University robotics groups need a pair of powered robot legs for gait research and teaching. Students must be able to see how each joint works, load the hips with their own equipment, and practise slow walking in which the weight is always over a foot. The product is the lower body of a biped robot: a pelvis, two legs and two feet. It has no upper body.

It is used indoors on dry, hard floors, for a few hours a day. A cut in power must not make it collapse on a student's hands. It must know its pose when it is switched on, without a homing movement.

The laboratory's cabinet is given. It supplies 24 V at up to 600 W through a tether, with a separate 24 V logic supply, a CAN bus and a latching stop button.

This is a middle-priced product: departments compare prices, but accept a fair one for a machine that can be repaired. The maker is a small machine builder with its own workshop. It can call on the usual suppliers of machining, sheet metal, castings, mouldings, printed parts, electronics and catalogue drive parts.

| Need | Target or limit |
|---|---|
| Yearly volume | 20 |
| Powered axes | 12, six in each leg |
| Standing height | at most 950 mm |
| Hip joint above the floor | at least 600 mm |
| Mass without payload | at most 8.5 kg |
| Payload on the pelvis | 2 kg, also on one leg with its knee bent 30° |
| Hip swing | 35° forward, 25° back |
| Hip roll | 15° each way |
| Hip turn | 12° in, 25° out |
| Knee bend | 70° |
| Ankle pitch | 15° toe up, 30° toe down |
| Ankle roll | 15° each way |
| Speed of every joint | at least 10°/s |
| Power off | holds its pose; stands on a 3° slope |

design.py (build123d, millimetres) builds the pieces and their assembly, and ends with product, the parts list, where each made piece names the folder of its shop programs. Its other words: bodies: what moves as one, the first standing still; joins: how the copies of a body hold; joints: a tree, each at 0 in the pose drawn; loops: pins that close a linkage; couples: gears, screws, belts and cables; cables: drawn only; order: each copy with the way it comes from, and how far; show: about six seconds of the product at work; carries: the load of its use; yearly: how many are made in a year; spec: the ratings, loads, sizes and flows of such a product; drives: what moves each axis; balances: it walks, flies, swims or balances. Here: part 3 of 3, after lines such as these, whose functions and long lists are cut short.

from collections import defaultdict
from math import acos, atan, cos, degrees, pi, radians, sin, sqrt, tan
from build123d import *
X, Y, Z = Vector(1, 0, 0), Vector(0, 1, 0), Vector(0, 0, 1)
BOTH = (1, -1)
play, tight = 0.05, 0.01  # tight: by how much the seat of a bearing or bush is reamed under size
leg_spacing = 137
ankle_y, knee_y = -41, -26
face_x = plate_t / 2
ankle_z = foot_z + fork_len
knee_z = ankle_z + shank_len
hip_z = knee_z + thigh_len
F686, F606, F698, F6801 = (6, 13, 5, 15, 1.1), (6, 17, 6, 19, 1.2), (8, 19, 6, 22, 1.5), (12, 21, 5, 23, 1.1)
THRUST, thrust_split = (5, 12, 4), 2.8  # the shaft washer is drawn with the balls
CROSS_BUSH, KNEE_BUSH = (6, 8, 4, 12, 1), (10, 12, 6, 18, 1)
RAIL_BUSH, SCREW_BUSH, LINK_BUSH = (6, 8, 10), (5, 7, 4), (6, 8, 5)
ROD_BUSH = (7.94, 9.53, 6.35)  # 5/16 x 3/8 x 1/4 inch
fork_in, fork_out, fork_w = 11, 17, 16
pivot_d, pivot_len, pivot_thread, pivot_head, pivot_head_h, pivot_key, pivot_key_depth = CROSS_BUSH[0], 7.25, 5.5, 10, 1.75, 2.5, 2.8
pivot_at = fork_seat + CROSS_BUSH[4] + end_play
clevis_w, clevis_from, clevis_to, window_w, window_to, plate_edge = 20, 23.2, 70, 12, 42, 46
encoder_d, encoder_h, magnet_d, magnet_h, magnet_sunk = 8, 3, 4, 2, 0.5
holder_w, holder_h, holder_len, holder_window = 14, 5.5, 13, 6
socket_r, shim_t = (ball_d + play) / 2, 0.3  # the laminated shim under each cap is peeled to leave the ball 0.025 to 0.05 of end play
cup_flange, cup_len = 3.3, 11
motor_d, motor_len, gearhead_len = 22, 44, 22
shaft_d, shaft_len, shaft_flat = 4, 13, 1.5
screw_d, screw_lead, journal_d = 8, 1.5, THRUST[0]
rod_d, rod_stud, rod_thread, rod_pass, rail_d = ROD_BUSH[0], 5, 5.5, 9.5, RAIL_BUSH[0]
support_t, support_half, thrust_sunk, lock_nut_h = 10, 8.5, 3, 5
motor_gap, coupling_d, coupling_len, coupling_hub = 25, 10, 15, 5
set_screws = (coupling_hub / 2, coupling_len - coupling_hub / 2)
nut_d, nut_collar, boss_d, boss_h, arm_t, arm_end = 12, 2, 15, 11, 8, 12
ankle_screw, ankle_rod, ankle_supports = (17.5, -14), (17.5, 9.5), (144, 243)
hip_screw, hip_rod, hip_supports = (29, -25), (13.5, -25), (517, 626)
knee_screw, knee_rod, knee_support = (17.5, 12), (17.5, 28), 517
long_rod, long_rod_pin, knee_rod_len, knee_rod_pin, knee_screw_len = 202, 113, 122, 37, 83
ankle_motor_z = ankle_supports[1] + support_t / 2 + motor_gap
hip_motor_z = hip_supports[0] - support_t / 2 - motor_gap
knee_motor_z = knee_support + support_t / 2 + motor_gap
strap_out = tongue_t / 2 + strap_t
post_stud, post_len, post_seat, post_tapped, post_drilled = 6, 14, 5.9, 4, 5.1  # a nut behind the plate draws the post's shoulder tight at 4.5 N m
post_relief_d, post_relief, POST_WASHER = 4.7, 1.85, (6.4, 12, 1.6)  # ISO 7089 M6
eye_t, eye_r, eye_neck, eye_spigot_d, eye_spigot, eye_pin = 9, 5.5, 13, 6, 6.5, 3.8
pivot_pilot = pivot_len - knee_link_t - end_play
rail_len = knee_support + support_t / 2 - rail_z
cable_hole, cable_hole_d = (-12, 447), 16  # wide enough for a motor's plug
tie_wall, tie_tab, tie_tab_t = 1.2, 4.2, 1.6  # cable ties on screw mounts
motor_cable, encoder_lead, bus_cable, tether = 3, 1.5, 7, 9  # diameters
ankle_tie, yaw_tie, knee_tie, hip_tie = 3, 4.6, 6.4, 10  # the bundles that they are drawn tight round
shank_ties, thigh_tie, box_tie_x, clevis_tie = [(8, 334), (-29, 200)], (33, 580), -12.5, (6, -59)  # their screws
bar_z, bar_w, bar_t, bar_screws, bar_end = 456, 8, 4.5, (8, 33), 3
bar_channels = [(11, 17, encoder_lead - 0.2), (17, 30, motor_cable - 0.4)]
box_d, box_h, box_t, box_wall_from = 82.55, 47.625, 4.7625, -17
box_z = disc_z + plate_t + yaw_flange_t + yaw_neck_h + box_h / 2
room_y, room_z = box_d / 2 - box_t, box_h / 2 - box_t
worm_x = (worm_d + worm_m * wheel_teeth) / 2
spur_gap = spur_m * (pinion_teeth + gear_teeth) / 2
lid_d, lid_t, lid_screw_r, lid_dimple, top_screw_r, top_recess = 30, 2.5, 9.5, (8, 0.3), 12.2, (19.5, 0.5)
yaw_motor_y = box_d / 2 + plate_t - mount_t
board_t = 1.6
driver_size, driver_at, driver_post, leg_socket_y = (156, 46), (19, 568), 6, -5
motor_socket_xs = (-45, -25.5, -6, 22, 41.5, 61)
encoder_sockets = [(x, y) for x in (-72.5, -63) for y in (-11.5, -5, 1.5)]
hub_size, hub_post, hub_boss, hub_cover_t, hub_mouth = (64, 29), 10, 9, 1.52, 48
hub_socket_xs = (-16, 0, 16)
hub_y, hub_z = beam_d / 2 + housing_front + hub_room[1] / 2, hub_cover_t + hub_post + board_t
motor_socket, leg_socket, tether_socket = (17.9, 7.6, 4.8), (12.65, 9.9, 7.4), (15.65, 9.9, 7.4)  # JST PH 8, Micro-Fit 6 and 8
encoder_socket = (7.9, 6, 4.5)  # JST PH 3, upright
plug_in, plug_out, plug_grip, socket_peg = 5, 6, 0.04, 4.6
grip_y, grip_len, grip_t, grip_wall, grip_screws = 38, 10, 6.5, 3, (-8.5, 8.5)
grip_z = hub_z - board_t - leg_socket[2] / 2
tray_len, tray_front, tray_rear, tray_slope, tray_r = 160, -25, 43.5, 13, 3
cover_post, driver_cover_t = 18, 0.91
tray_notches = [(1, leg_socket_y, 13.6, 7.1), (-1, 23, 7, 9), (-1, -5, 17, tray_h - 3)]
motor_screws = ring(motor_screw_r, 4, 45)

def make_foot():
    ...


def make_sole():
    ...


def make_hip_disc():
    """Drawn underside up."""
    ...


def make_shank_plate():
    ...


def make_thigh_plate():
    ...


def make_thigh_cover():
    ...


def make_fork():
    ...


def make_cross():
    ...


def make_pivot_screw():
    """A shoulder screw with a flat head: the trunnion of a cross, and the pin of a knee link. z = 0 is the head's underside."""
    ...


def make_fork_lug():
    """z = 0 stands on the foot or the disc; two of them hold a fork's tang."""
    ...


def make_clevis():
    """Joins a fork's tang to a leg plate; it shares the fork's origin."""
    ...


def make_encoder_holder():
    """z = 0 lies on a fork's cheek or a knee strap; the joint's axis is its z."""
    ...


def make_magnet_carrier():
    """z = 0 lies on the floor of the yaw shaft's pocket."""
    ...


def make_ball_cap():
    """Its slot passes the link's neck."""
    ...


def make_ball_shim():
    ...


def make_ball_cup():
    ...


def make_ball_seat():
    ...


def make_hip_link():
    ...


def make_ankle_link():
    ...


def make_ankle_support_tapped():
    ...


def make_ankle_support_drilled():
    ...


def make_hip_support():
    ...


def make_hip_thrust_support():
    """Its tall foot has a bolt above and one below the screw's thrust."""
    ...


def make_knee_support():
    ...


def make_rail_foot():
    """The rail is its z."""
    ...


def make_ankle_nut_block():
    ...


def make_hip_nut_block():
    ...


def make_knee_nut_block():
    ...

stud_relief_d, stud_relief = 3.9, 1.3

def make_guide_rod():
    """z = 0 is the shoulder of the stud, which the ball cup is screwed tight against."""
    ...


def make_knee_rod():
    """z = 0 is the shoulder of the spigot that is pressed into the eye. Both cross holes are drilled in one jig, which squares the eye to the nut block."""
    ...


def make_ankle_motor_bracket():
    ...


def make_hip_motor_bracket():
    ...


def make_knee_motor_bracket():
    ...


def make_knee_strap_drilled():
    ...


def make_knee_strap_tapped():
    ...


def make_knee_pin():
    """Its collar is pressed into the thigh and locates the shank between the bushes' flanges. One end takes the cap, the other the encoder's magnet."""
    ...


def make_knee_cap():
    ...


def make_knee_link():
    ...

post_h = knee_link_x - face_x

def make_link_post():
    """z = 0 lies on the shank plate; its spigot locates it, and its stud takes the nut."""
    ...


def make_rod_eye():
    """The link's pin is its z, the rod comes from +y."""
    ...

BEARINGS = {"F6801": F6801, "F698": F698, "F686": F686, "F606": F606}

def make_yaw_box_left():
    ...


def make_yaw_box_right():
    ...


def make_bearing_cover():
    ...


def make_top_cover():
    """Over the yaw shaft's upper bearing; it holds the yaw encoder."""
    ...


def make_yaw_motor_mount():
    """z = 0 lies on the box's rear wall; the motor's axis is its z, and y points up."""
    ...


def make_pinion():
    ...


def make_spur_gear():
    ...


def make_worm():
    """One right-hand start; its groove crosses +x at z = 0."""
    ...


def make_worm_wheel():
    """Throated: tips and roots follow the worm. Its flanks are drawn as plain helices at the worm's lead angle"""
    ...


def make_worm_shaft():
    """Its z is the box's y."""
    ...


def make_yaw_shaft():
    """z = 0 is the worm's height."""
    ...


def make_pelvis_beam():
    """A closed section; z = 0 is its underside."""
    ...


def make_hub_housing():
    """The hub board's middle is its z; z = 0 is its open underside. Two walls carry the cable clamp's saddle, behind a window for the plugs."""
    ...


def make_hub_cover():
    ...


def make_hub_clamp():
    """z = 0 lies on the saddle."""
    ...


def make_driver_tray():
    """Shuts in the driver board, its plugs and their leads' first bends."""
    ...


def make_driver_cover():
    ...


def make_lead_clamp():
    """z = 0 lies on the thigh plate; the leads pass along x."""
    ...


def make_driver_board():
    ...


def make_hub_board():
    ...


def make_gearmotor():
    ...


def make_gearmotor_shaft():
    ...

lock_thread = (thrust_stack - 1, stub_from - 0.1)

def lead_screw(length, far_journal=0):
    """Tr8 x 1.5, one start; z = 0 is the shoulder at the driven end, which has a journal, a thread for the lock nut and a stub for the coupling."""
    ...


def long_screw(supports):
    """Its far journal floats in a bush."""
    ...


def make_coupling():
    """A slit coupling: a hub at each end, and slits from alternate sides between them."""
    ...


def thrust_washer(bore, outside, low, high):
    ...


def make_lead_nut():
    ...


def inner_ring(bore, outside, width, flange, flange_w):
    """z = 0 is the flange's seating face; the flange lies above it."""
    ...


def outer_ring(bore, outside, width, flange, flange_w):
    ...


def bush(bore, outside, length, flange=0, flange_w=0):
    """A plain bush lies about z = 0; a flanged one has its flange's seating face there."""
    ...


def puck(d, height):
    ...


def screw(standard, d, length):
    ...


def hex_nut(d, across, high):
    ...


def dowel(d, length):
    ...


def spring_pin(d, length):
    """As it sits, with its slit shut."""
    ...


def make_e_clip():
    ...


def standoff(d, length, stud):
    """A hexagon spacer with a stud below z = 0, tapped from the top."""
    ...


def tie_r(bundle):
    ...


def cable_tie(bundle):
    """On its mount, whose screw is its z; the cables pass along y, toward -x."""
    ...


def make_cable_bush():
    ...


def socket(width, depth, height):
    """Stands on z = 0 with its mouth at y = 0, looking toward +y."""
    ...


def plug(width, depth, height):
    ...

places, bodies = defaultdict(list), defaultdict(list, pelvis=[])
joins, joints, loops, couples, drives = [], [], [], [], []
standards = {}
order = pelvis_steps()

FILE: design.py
def harness(hand, side):
    """A leg's six motor cables and six encoder leads, from its driver board, and its bus cable, from the hub board. None is shown."""
    thigh, shank, foot, disc = (f"{hand} {link}" for link in ("thigh", "shank", "foot", "disc"))
    plug_y, plug_z = driver_size[1] / 2 + plug_out, driver_post + board_t + motor_socket[2] / 2
    tail, top, sensor = motor_len - 4, box_z + spur_gap, fork_out + holder_h
    ankle_tail, hip_tail, knee_tail = ankle_motor_z + tail, hip_motor_z - tail, knee_motor_z + tail
    bend, tray_end = 3 * motor_cable + 0.5, tray_len / 2

    def cable(d, *stations):
        return {"d": d, "finish": "#b4b6c0 plastic", "through": [[body, Vector(at) + X * side * leg_spacing / 2, Vector(way).normalized()] for body, at, way in stations]}

    def tie(body, bundle, screw_at, out, aside, way):
        """The stations in a tie's loop, for a cable that lies r from the bundle's middle, at an angle from the side away from the mount's screw."""
        middle = Vector(screw_at) + out * tie_r(bundle) + aside * (tie_r(bundle) + tie_tab)
        return lambda r, angle: [(body, middle + (aside * cos(radians(angle)) + out * sin(radians(angle))) * r + way * end * 4, way) for end in (-1, 1)]

    by_knee_motor = tie(thigh, motor_cable, (face_x, *thigh_tie), X, Z, -Y)
    under_knee = tie(shank, knee_tie, (-face_x, *shank_ties[0]), -X, -Y, -Z)
    mid_shank = tie(shank, ankle_tie, (-face_x, *shank_ties[1]), -X, -Y, -Z)
    over_ankle = tie(shank, ankle_tie, (-clevis_w / 2, ankle_y - clevis_tie[0], ankle_z - clevis_tie[1]), -X, Y, -Z)
    under_hip = tie(thigh, hip_tie, (-clevis_w / 2, clevis_tie[0], hip_z + clevis_tie[1]), -X, Y, Z)
    on_box = tie("pelvis", yaw_tie, (side * box_tie_x, box_d / 2, box_z), Y, X * -side, Z)

    def in_tray(x, y, z, way):
        """A station at the tray's x, y and z."""
        return thigh, (-face_x - z, driver_at[0] + y, driver_at[1] + x), way

    def under_bar(channel, y):
        return [(thigh, (-face_x - bar_channels[channel][2] / 2, y, bar_z + end * (bar_w / 2 + 1)), -Z) for end in BOTH]

    def from_board(channel, lane):
        """Two bends lift a cable to its lane along the tray's rear wall; it leaves by the notch and passes under the bar."""
        x, y, rise = motor_socket_xs[channel], plug_y + bend, radians(22 + 13 * lane)
        z = plug_z + bend * (sin(rise) + 1 - cos(rise))
        return (in_tray(x, plug_y, plug_z, Y), in_tray(x - bend * cos(rise), y, plug_z + bend * sin(rise), (-sin(rise), 0, -cos(rise))),
                in_tray(x - bend * (cos(rise) + sin(rise)), y, z, -Z), in_tray(-58, y, z, -Z), in_tray(-tray_end, tray_notches[1][1], z, (0, -0.25, -1)), *under_bar(1, 28.2 - 3.2 * lane))

    def from_socket(k, way):
        (x, y), z, turn = encoder_sockets[k], driver_post + board_t + encoder_socket[1] + plug_out, 3 * encoder_lead + 0.1
        return in_tray(x, y, z, -X), in_tray(x + way * turn, y, z + turn, Z * way), in_tray(way * tray_end if way < 0 else 30, y, z + turn, Z * way)

    def across_knee(r, angle, x, y):
        return (thigh, (x, y + 6, 416), (-0.2, -0.5, -1)), (shank, (x, y - 6, 370), (0.2, 0.1, -1)), *under_knee(r, angle)

    def to_ankle(k, angle, x, lane):
        return (*from_socket(k, -1), *under_bar(0, 12 + 2 * k), *across_knee(2.4, angle, x, -4), (shank, (-7.5 - lane, -17, 321.5), -Y), (shank, (-6, -36 + lane, 305), -Z),
                *mid_shank(0.75, 90 + 90 * lane), *over_ankle(0.75, 90 - 90 * lane))

    def across_hip(r, angle, shift):
        """A slack loop behind the hip, inboard of the spur gear."""
        return *under_hip(r, angle), (thigh, (-25 - shift, 44, 692), (0, 1, 0.7)), ("pelvis", (-side * (27 + shift), 80, 738), (0, 0.1, 1))

    motors = [
        cable(motor_cable, *from_board(0, 0), *across_knee(1.7, 0, -17, 0), (shank, (-ankle_screw[0] + 5, ankle_screw[1] + 9.8, ankle_tail), (-0.4, -0.6, -0.7))),
        cable(motor_cable, *from_board(1, 1), *across_knee(1.7, 180, -21, 0), (shank, (-12, 20, ankle_tail + 1), (0, 1, -0.3)), (shank, (-2, 32, ankle_tail), X),
              (shank, (8, 20, ankle_tail), -Y), (shank, (8, 8, ankle_tail), -Y), (shank, (ankle_screw[0] - 5, ankle_screw[1] + 9.8, ankle_tail), (0.45, -0.9, 0))),
        cable(motor_cable, *from_board(2, 2), (thigh, (-22, 12, 439), (-0.7, -1, 0.2)), (thigh, (-hip_screw[0], hip_screw[1] + motor_d / 2, hip_tail), -Y)),
        cable(motor_cable, in_tray(motor_socket_xs[3], plug_y, plug_z, Y), (thigh, (-3.7, 57.5, knee_tail + 1.5), X), (thigh, (face_x + tie_r(motor_cable), 48, knee_tail), -Y),
              *by_knee_motor(0, 0), (thigh, (knee_screw[0] - 8, knee_screw[1] + 7.5, knee_tail), (0.65, -0.75, 0))),
        cable(motor_cable, *from_board(4, 3), (thigh, (-15, 3, 441), (-0.4, -1, 0.25)), (thigh, (-5, *cable_hole), X), (thigh, (4, *cable_hole), X),
              (thigh, (hip_screw[0] - 7.8, hip_screw[1] + 7.8, hip_tail), (1, -1, 0))),
        cable(motor_cable, in_tray(motor_socket_xs[5], plug_y, plug_z, Y), in_tray(motor_socket_xs[5] - 6.5, plug_y + bend, 17, (-1, 0, -0.95)), in_tray(48, plug_y, 23.5, -Y),
              in_tray(tray_end - 5, -0.8, 18, Z), *across_hip(3.5, 55, 0), *on_box(0.8, 180), ("pelvis", (-side * 19, 28, top), -Y),
              ("pelvis", (side * (worm_x - motor_d / 2), yaw_motor_y - tail, top), X * side)),
    ]
    encoders = [
        cable(encoder_lead, *to_ankle(0, 75, -21, -1), (shank, (-29, ankle_y, ankle_z + 9), -Z), (shank, (-sensor, ankle_y, ankle_z), X)),
        cable(encoder_lead, *to_ankle(1, 270, -17.5, 1), (shank, (-14, -24, 78), (0.2, 1, -1)), (foot, (0, ankle_y + sensor + 11, ankle_z + 11), -Z), (foot, (0, ankle_y + sensor, ankle_z), -Y)),
        cable(encoder_lead, *from_socket(2, -1), *under_bar(0, 16), (thigh, (-23, knee_y + 8, knee_z + 16), (-0.1, -0.5, -1)), (shank, (-strap_out - holder_h, knee_y, knee_z), X)),
        cable(encoder_lead, *from_socket(3, 1), in_tray(tray_end - 2, -7, 18, Z), *under_hip(4.25, 110), (thigh, (-30, 2, hip_z - 10), Z), (thigh, (-sensor, 0, hip_z), X)),
        cable(encoder_lead, *from_socket(4, 1), in_tray(tray_end - 2, -4, 18, Z), *under_hip(4.25, 88), (thigh, (-22, 30, 686), (0.2, 1, 0.8)),
              (disc, (-4, 48, hip_z - 12), (0.3, 0, 1)), (disc, (0, sensor, hip_z), -Y)),
        cable(encoder_lead, *from_socket(5, 1), in_tray(tray_end - 5, 0.8, 21, Z), *across_hip(4.25, 20, 2.5), *on_box(1.55, 0),
              ("pelvis", (-side * 21, 26, box_z + 30), -Y), ("pelvis", (-side * 7, 1, box_z + 34), X * side), ("pelvis", (0, 0, box_z + box_h / 2 + top_recess[1] + encoder_h), -Z)),
    ]
    in_tie = under_hip(1.5, 235)
    hub_x, hub_height, loop = side * (hub_socket_xs[2] - leg_spacing / 2), box_z - room_z + grip_z, 6 * bus_cable  # the loop stays slack over the hip's whole range
    behind = hub_y + grip_y + grip_len / 2 + 2
    bus = cable(bus_cable, (thigh, (in_tie[0][1].X, in_tie[0][1].Y, driver_at[1] + driver_size[0] / 2 + plug_out), Z), in_tie[1], (thigh, (-12, 42, 702), (0, 1, 0.3)),
                ("pelvis", (-side * 46, 105, 712), (-side * 0.4, 0.75, 0.75)), ("pelvis", (hub_x + side * 2, behind + loop, hub_height - loop), (-side * 0.12, 0, 1)),
                ("pelvis", (hub_x, behind, hub_height), -Y), ("pelvis", (hub_x, hub_y + hub_size[1] / 2 + plug_out, hub_height), -Y))
    return motors + encoders + [bus]


if __name__ == "__main__":

    def copies(piece, shape):
        return [place * shape for place in places[piece]]

    assembly = Compound(children=[
        *copies("Ankle link", make_ankle_link()),  # Ankle link
        *copies("Ankle motor bracket", make_ankle_motor_bracket()),  # Ankle motor bracket
        *copies("Ankle nut block", make_ankle_nut_block()),  # Ankle nut block
        *copies("Ankle support drilled", make_ankle_support_drilled()),  # Ankle support drilled
        *copies("Ankle support tapped", make_ankle_support_tapped()),  # Ankle support tapped
        *copies("Ball cap", make_ball_cap()),  # Ball cap
        *copies("Ball cup", make_ball_cup()),  # Ball cup
        *copies("Ball seat", make_ball_seat()),  # Ball seat
        *copies("Ball shim", make_ball_shim()),  # Ball shim
        *copies("Bearing cover", make_bearing_cover()),  # Bearing cover
        *copies("Cable bush", make_cable_bush()),  # Cable bush
        *copies("Clevis", make_clevis()),  # Clevis
        *copies("Coupling", make_coupling()),  # Coupling
        *copies("Cross", make_cross()),  # Cross
        *copies("Driver board", make_driver_board()),  # Driver board
        *copies("Driver cover", make_driver_cover()),  # Driver cover
        *copies("Driver tray", make_driver_tray()),  # Driver tray
        *copies("E-clip", make_e_clip()),  # E-clip
        *copies("Encoder holder", make_encoder_holder()),  # Encoder holder
        *copies("Foot", make_foot()),  # Foot
        *copies("Fork", make_fork()),  # Fork
        *copies("Fork lug", make_fork_lug()),  # Fork lug
        *copies("Gearmotor", make_gearmotor()),  # Gearmotor
        *copies("Gearmotor shaft", make_gearmotor_shaft()),  # Gearmotor shaft
        *copies("Guide rod", make_guide_rod()),  # Guide rod
        *copies("Hip disc", make_hip_disc()),  # Hip disc
        *copies("Hip link", make_hip_link()),  # Hip link
        *copies("Hip motor bracket", make_hip_motor_bracket()),  # Hip motor bracket
        *copies("Hip nut block", make_hip_nut_block()),  # Hip nut block
        *copies("Hip support", make_hip_support()),  # Hip support
        *copies("Hip thrust support", make_hip_thrust_support()),  # Hip thrust support
        *copies("Hub board", make_hub_board()),  # Hub board
        *copies("Hub clamp", make_hub_clamp()),  # Hub clamp
        *copies("Hub cover", make_hub_cover()),  # Hub cover
        *copies("Hub housing", make_hub_housing()),  # Hub housing
        *copies("Knee cap", make_knee_cap()),  # Knee cap
        *copies("Knee link", make_knee_link()),  # Knee link
        *copies("Knee motor bracket", make_knee_motor_bracket()),  # Knee motor bracket
        *copies("Knee nut block", make_knee_nut_block()),  # Knee nut block
        *copies("Knee pin", make_knee_pin()),  # Knee pin
        *copies("Knee rod", make_knee_rod()),  # Knee rod
        *copies("Knee strap drilled", make_knee_strap_drilled()),  # Knee strap drilled
        *copies("Knee strap tapped", make_knee_strap_tapped()),  # Knee strap tapped
        *copies("Knee support", make_knee_support()),  # Knee support
        *copies("Lead clamp", make_lead_clamp()),  # Lead clamp
        *copies("Link post", make_link_post()),  # Link post
        *copies("Magnet carrier", make_magnet_carrier()),  # Magnet carrier
        *copies("Pelvis beam", make_pelvis_beam()),  # Pelvis beam
        *copies("Pinion", make_pinion()),  # Pinion
        *copies("Pivot screw", make_pivot_screw()),  # Pivot screw
        *copies("Rail foot", make_rail_foot()),  # Rail foot
        *copies("Rod eye", make_rod_eye()),  # Rod eye
        *copies("Shank plate", make_shank_plate()),  # Shank plate
        *copies("Sole", make_sole()),  # Sole
        *copies("Spur gear", make_spur_gear()),  # Spur gear
        *copies("Thigh cover", make_thigh_cover()),  # Thigh cover
        *copies("Thigh plate", make_thigh_plate()),  # Thigh plate
        *copies("Top cover", make_top_cover()),  # Top cover
        *copies("Worm", make_worm()),  # Worm
        *copies("Worm shaft", make_worm_shaft()),  # Worm shaft
        *copies("Worm wheel", make_worm_wheel()),  # Worm wheel
        *copies("Yaw box left", make_yaw_box_left()),  # Yaw box left
        *copies("Yaw box right", make_yaw_box_right()),  # Yaw box right
        *copies("Yaw motor mount", make_yaw_motor_mount()),  # Yaw motor mount
        *copies("Yaw shaft", make_yaw_shaft()),  # Yaw shaft
        *copies("Ankle cable tie", cable_tie(ankle_tie)),  # Ankle cable tie
        *copies("Ankle lead nut", make_lead_nut()),  # Ankle lead nut
        *copies("Ankle lead screw", long_screw(ankle_supports)),  # Ankle lead screw
        *copies("Button screw M2.5x5", screw("ISO7380", 2.5, 5)),  # Button screw M2.5x5
        *copies("Button screw M2.5x8", screw("ISO7380", 2.5, 8)),  # Button screw M2.5x8
        *copies("Button screw M3x12", screw("ISO7380", 3, 12)),  # Button screw M3x12
        *copies("Button screw M3x8", screw("ISO7380", 3, 8)),  # Button screw M3x8
        *copies("Button screw M4x12", screw("ISO7380", 4, 12)),  # Button screw M4x12
        *copies("Button screw M4x8", screw("ISO7380", 4, 8)),  # Button screw M4x8
        *copies("Cap screw M2x6", screw("ISO4762", 2, 6)),  # Cap screw M2x6
        *copies("Cap screw M3x18", screw("ISO4762", 3, 18)),  # Cap screw M3x18
        *copies("Cap screw M3x8", screw("ISO4762", 3, 8)),  # Cap screw M3x8
        *copies("Cap screw M4x10", screw("ISO4762", 4, 10)),  # Cap screw M4x10
        *copies("Cap screw M4x20", screw("ISO4762", 4, 20)),  # Cap screw M4x20
        *copies("Cap screw M4x25", screw("ISO4762", 4, 25)),  # Cap screw M4x25
        *copies("Cap screw M4x35", screw("ISO4762", 4, 35)),  # Cap screw M4x35
        *copies("Countersunk screw M2x10", screw("ISO10642", 2, 10)),  # Countersunk screw M2x10

        *copies("Countersunk screw M2x5", screw("ISO10642", 2, 5)),  # Countersunk screw M2x5
        *copies("Countersunk screw M2x6", screw("ISO10642", 2, 6)),  # Countersunk screw M2x6
        *copies("Countersunk screw M3x10", screw("ISO10642", 3, 10)),  # Countersunk screw M3x10
        *copies("Cover standoff", standoff(2.5, cover_post, 5)),  # Cover standoff
        *copies("Cross bush", bush(*CROSS_BUSH)),  # Cross bush
        *copies("Dowel 3x10", dowel(3, 10)),  # Dowel 3x10
        *copies("Dowel 3x16", dowel(3, 16)),  # Dowel 3x16
        *copies("Dowel 3x20", dowel(3, 20)),  # Dowel 3x20
        *copies("Dowel 5x28", dowel(5, 28)),  # Dowel 5x28
        *copies("Driver standoff", standoff(2.5, driver_post, 3.5)),  # Driver standoff
        *copies("Encoder", puck(encoder_d, encoder_h)),  # Encoder
        *copies("Encoder magnet", puck(magnet_d, magnet_h)),  # Encoder magnet
        *copies("Encoder plug", plug(*encoder_socket)),  # Encoder plug
        *copies("Encoder socket", socket(*encoder_socket)),  # Encoder socket
        *copies("F606 inner ring", inner_ring(*F606)),  # F606 inner ring
        *copies("F606 outer ring", outer_ring(*F606)),  # F606 outer ring
        *copies("F6801 inner ring", inner_ring(*F6801)),  # F6801 inner ring
        *copies("F6801 outer ring", outer_ring(*F6801)),  # F6801 outer ring
        *copies("F686 inner ring", inner_ring(*F686)),  # F686 inner ring
        *copies("F686 outer ring", outer_ring(*F686)),  # F686 outer ring
        *copies("F698 inner ring", inner_ring(*F698)),  # F698 inner ring
        *copies("F698 outer ring", outer_ring(*F698)),  # F698 outer ring
        *copies("Hip cable tie", cable_tie(hip_tie)),  # Hip cable tie
        *copies("Hip lead nut", make_lead_nut()),  # Hip lead nut
        *copies("Hip lead screw", long_screw(hip_supports)),  # Hip lead screw
        *copies("Hub standoff", standoff(2, hub_post, 5)),  # Hub standoff
        *copies("Knee bush", bush(*KNEE_BUSH)),  # Knee bush
        *copies("Knee cable tie", cable_tie(knee_tie)),  # Knee cable tie
        *copies("Knee lead nut", make_lead_nut()),  # Knee lead nut
        *copies("Knee lead screw", lead_screw(knee_screw_len)),  # Knee lead screw
        *copies("Knee rail", dowel(rail_d, rail_len)),  # Knee rail
        *copies("Leg plug", plug(*leg_socket)),  # Leg plug
        *copies("Leg socket", socket(*leg_socket)),  # Leg socket
        *copies("Link bush", bush(*LINK_BUSH)),  # Link bush
        *copies("Lock nut", hex_nut(journal_d, 8, lock_nut_h)),  # Lock nut
        *copies("Motor cable tie", cable_tie(motor_cable)),  # Motor cable tie
        *copies("Motor plug", plug(*motor_socket)),  # Motor plug
        *copies("Motor socket", socket(*motor_socket)),  # Motor socket
        *copies("Nut M4", hex_nut(4, 7, 3.2)),  # Nut M4
        *copies("Nut M6", hex_nut(6, 10, 5.2)),  # Nut M6
        *copies("Rail bush", bush(*RAIL_BUSH)),  # Rail bush
        *copies("Rod bush", bush(*ROD_BUSH)),  # Rod bush
        *copies("Screw bush", bush(*SCREW_BUSH)),  # Screw bush
        *copies("Set screw M3x3", screw("ISO4026", 3, 3)),  # Set screw M3x3
        *copies("Spring pin 2.5x20", spring_pin(2.5, 20)),  # Spring pin 2.5x20
        *copies("Spring pin 2x10", spring_pin(2, 10)),  # Spring pin 2x10
        *copies("Spring pin 2x12", spring_pin(2, 12)),  # Spring pin 2x12
        *copies("Spring pin 2x8", spring_pin(2, 8)),  # Spring pin 2x8
        *copies("Spring pin 3x10", spring_pin(3, 10)),  # Spring pin 3x10
        *copies("Spring pin 3x14", spring_pin(3, 14)),  # Spring pin 3x14
        *copies("Spring pin 3x8", spring_pin(3, 8)),  # Spring pin 3x8
        *copies("Tether socket", socket(*tether_socket)),  # Tether socket
        *copies("Thrust housing washer", thrust_washer(THRUST[0] + 0.2, THRUST[1], thrust_split + play, THRUST[2])),  # Thrust housing washer
        *copies("Thrust shaft washer", thrust_washer(THRUST[0], THRUST[1] - 0.2, 0, thrust_split)),  # Thrust shaft washer
        *copies("Washer M6", thrust_washer(*POST_WASHER[:2], 0, POST_WASHER[2])),  # Washer M6
        *copies("Yaw cable tie", cable_tie(yaw_tie)),  # Yaw cable tie
    ])


def made(material, finish, *names, threads=None):
    return {name: {"folder": name.lower().replace(" ", "_"), "material": material, "finish": finish, **({"threads": threads} if threads else {})} for name in names}


def thread(male, d, pitch, start, end):
    return {"male": male, "d": d, "pitch": pitch, "from": start, "to": end}


ALUMINIUM, STAINLESS, ANODISED = "aluminium 6061-T6", "stainless steel 303", "#c4c6d8 anodised aluminium"
GEARMOTOR = "geared brushless flat servo motor 22 mm with Hall sensors, 24 V 20 W, 16:1, 0.3 N m at 540 rpm"
LEAD_SCREW = "lead screw Tr8x1.5 with turned ends and bronze nut, {} length"
nut_thread = lambda male: thread(male, nut_d, 1, Z * boss_h / 2, Z * -boss_h / 2)
BUSHES = {"Cross bush": CROSS_BUSH, "Knee bush": KNEE_BUSH, "Rod bush": ROD_BUSH, "Rail bush": RAIL_BUSH, "Screw bush": SCREW_BUSH, "Link bush": LINK_BUSH}

pieces = {
    **made(ALUMINIUM, ANODISED, "Rail foot", "Yaw box left", "Yaw box right", "Bearing cover", "Top cover", "Yaw motor mount", "Hip disc", "Foot", "Thigh plate", "Shank plate", "Knee link",
           "Knee strap drilled", "Knee strap tapped", "Clevis", "Fork lug", "Hip support", "Hip thrust support", "Knee support", "Ankle support tapped", "Ankle support drilled",
           "Ankle motor bracket", "Hip motor bracket", "Knee motor bracket", "Encoder holder", "Pelvis beam", "Hub housing", "Hub clamp", "Lead clamp"),
    **made("aluminium 7075-T6", ANODISED, "Ankle nut block", "Hip nut block", "Knee nut block", threads=[nut_thread(False)]),
    **made("aluminium 7075-T6", ANODISED, "Fork"),
    **made("aluminium 5052-H32", ANODISED, "Thigh cover", "Hub cover", "Driver cover"),
    **made("ASA", "#c4c6d8 plastic", "Driver tray"),
    **made("brass C360", "brass", "Magnet carrier"),
    **made(STAINLESS, "stainless steel", "Knee pin", "Knee cap"),
    **made("alloy steel 42CrMo4", "nickel", "Yaw shaft", "Hip link", "Ankle link", "Knee rod"),
    **made("alloy steel 42CrMo4", "nickel", "Guide rod", threads=[thread(True, rod_stud, 0.8, Z * -stud_relief, Z * -rod_thread)]),
    **made("alloy steel 42CrMo4", "steel", "Worm shaft"),
    **made(STAINLESS, "stainless steel", "Cross", threads=[thread(False, 4, 0.7, way * (pivot_at - pivot_len), way * 2) for way in (X, -X, Y, -Y)]),
    **made(STAINLESS, "stainless steel", "Pivot screw", threads=[thread(True, 4, 0.7, Z * (-pivot_len - 1.1), Z * (-pivot_len - pivot_thread))]),
    **made("alloy steel 42CrMo4", "nickel", "Link post",
           threads=[thread(False, 4, 0.7, Z * (post_h - pivot_pilot), Z * -post_tapped), thread(True, post_stud, 1, Z * (-post_seat - post_relief), Z * -post_len)]),
    **made(STAINLESS, "stainless steel", "Rod eye", threads=[thread(False, 4, 0.7, Z * (eye_t / 2 - pivot_pilot), Z * -eye_t / 2)]),
    **made("steel C45", "blackened steel", "Pinion", "Spur gear"),
    **made("phosphor bronze", "#2e2c2a bronze", "Ball cap"),
    **made("brass C260", "brass", "Ball shim"),
    **made("phosphor bronze", "nickel", "Ball seat"),
    **made("phosphor bronze", "nickel", "Ball cup", threads=[thread(False, rod_stud, 0.8, Z * -cup_len, Z * -socket_r)]),
    **made("rubber", "black rubber", "Sole"),
    **made("FR4", "green", "Driver board", "Hub board"),
    "Gearmotor": {"bought": GEARMOTOR, "finish": "#ccccde paint", "material": "steel", "grams": 92, "threads": [thread(False, 2, 0.4, (x, y, 0), (x, y, 4)) for x, y in motor_screws]},
    "Gearmotor shaft": {"bought": GEARMOTOR, "finish": "steel", "material": "steel", "grams": 2},
    "Coupling": {"bought": "flexible slit coupling 4 to 4, 10 x 15, 0.5 N m", "finish": "stainless steel", "material": "steel",
                 "threads": [thread(False, 3, 0.5, (0, -coupling_d / 2, z), (0, -shaft_d / 2, z)) for z in set_screws]},
    **{f"{kind} lead screw": {"bought": LEAD_SCREW.format(kind.lower()), "finish": finish, "material": "steel", "threads": [thread(True, journal_d, 0.8, Z * lock_thread[1], Z * lock_thread[0])]}
       for kind, finish in (("Ankle", "blackened steel"), ("Hip", "stainless steel"), ("Knee", "stainless steel"))},
    **{f"{kind} lead nut": {"bought": LEAD_SCREW.format(kind.lower()), "finish": "nickel", "material": "bronze", "threads": [nut_thread(True)]} for kind in ("Ankle", "Hip", "Knee")},
    "Lock nut": {"bought": "self-locking nut DIN 985 M5", "finish": "zinc steel", "material": "steel", "threads": [thread(False, journal_d, 0.8, Z * 0, Z * lock_nut_h)]},
    # A matched pair from a gear maker, drilled for its pins
    "Worm": {"bought": "case-hardened and ground worm, module 0.8, one start, bore 6", "finish": "#f2d27a steel", "material": "steel"},
    "Worm wheel": {"bought": "throated bronze worm wheel, module 0.8, 30 teeth, bore 10", "finish": "#2e2c2a bronze", "material": "bronze"},
    **{f"{name} {part} ring": {"bought": f"flanged ball bearing {name}ZZ {size[0]}x{size[1]}x{size[2]}", "finish": "steel", "material": "steel"} for name, size in BEARINGS.items() for part in ("inner", "outer")},
    **{f"Thrust {part} washer": {"bought": "thrust ball bearing F5-12M 5x12x4", "finish": "steel", "material": "steel"} for part in ("shaft", "housing")},
    **{name: {"bought": f"steel-backed PTFE {'flanged ' * (len(size) > 3)}bush {size[0]}x{size[1]}x{size[2]}", "finish": "steel", "material": "steel"} for name, size in BUSHES.items()},
    "Encoder": {"bought": "absolute magnetic encoder 8 x 3, 3.3 V, 12 bit, PWM output, with lead", "finish": "black plastic", "material": "PA6"},
    "Encoder magnet": {"bought": "diametric neodymium magnet 4 x 2", "finish": "nickel", "material": "steel"},
    "Driver standoff": {"bought": "hexagon standoff M2.5x6, male and female", "finish": "nickel", "material": "brass",
                        "threads": [thread(True, 2.5, 0.45, Z * 0, Z * -3.5), thread(False, 2.5, 0.45, Z * driver_post, Z * (driver_post - 4.5))]},
    "Cover standoff": {"bought": "hexagon standoff M2.5x18, male and female", "finish": "aluminium", "material": "aluminium",
                       "threads": [thread(True, 2.5, 0.45, Z * 0, Z * -5), thread(False, 2.5, 0.45, Z * cover_post, Z * (cover_post - 4.5))]},
    "Hub standoff": {"bought": "hexagon standoff M2x10, male and female", "finish": "nickel", "material": "brass",
                     "threads": [thread(True, 2, 0.4, Z * 0, Z * -5), thread(False, 2, 0.4, Z * hub_post, Z * (hub_post - 4.5))]},
    **{f"{kind} {part}": {"bought": f"{name} {part}", "finish": colour, "material": "PA6", **({"grams": 1} if kind != "Encoder" else {})} for part in ("socket", "plug")
       for kind, name, colour in (("Motor", "JST PH 8-way 2 A", "white plastic"), ("Encoder", "JST PH 3-way 2 A", "white plastic"), ("Leg", "Micro-Fit 6-way 8.5 A", "black plastic"))},
    "Tether socket": {"bought": "Micro-Fit 8-way 8.5 A socket", "finish": "black plastic", "material": "PA6", "grams": 1},
    **{name: {"bought": f"nylon cable tie on a screw mount, round the {name.split()[0].lower()} bundle", "finish": "white plastic", "material": "PA6"} for name in places if name.endswith("cable tie")},
    "Cable bush": {"bought": "nylon snap bush for a 16 mm hole", "finish": "white plastic", "material": "PA6"},
    **{name: {"bought": f"{name.lower()} ISO 8752", "finish": "blackened steel", "material": "steel"} for name in places if name.startswith("Spring pin")},
    "Knee rail": {"bought": f"hardened ground shaft {rail_d} h6 x {rail_len:.0f}", "finish": "steel", "material": "steel"},
    "E-clip": {"bought": "DIN6799 4"},
    "Washer M6": {"bought": "ISO7089 M6"},
    **{name: {"bought": standard} for name, standard in standards.items()},
}


def stance(hand, roll, hip=0, knee=0, yaw=0):
    """Joint values of one leg that keep its sole level."""
    return {f"{hand} hip yaw": yaw, f"{hand} hip roll": roll, f"{hand} hip pitch": hip, f"{hand} knee": knee, f"{hand} ankle pitch": hip - knee, f"{hand} ankle roll": -roll}


def gait(roll, left, right, seconds):
    """Both legs lean alike, which carries the pelvis over one sole."""
    return {"move": {**stance("left", roll, *left), **stance("right", roll, *right)}, "seconds": seconds, "steady": True}


sway = 6.5  # brings the centre of mass over the standing sole
standing, lifted, ahead, behind = (3, 12), (16, 32, 25), (5, 5), (-4, 9)  # hip pitch, knee and yaw

product = {
    "name": "Biped robot lower limbs",
    "yearly": 20,
    "pieces": pieces,
    "bodies": bodies,
    "joins": joins,
    "joints": joints,
    "loops": loops,
    "couples": couples,
    "drives": drives,  # a hip that rolls inward alone meets the other leg at about 4.5 degrees: the controller keeps the legs apart
    "balances": True,  # without power it stands on a level floor, and tips backward at 5 degrees
    # The cabinet's 600 W supply feeds two rails through the tether socket: 24 V for the motors (13.7 A peak, on two pins), which the contactor
    # of the cabinet's latching stop button opens, and 24 V for the logic (0.3 A), which stays on. The hub board fuses each leg at 8 A and the
    # logic at 1 A, and carries the inertial sensor. A bus cable takes both rails (6.9 A peak, 18 AWG) and CAN to each leg's driver board,
    # which makes 3.3 V. Its channels 1 to 6, each a DRV8313 three-phase bridge (1.75 A, 2.5 A peak) with its own enable and a shunt by which
    # its comparator limits the current, serve ankle B, ankle A, hip B, knee, hip A (1.26 A each) and yaw (0.57 A), each by one cable of eight
    # cores: three of 26 AWG for the phases, and 3.3 V, ground and three for the Hall sensors. Its six encoder inputs (3.3 V, ground, PWM) read
    # ankle pitch, ankle roll, knee, hip pitch, hip roll and yaw absolutely, each by the sensor's own lead, so the pose is known at power-up.
    # After each trip of a comparator, a 1.5 nF timing capacitor holds its bridge off for about 6 microseconds: a stalled winding's mean
    # current stays under the limit without help from the firmware.
    # Screws and worms lock themselves: there are no brakes or fans.
    "cables": harness("left", 1) + harness("right", -1),
    "order": order,
    "show": [
        gait(-sway, standing, standing, 1),
        gait(-sway, lifted, standing, 1.6),
        gait(-sway, ahead, standing, 2),
        gait(sway, standing, behind, 1.8),
        gait(sway, standing, lifted, 1.8),
        gait(sway, standing, standing, 1.6),
        gait(0, (), (), 1),
    ],
    "carries": [{"on": ["Pelvis beam-1"], "newtons": 20}],
    "spec": {"size": [None, None, 850], "grams": 7400, "volts": 24},
}
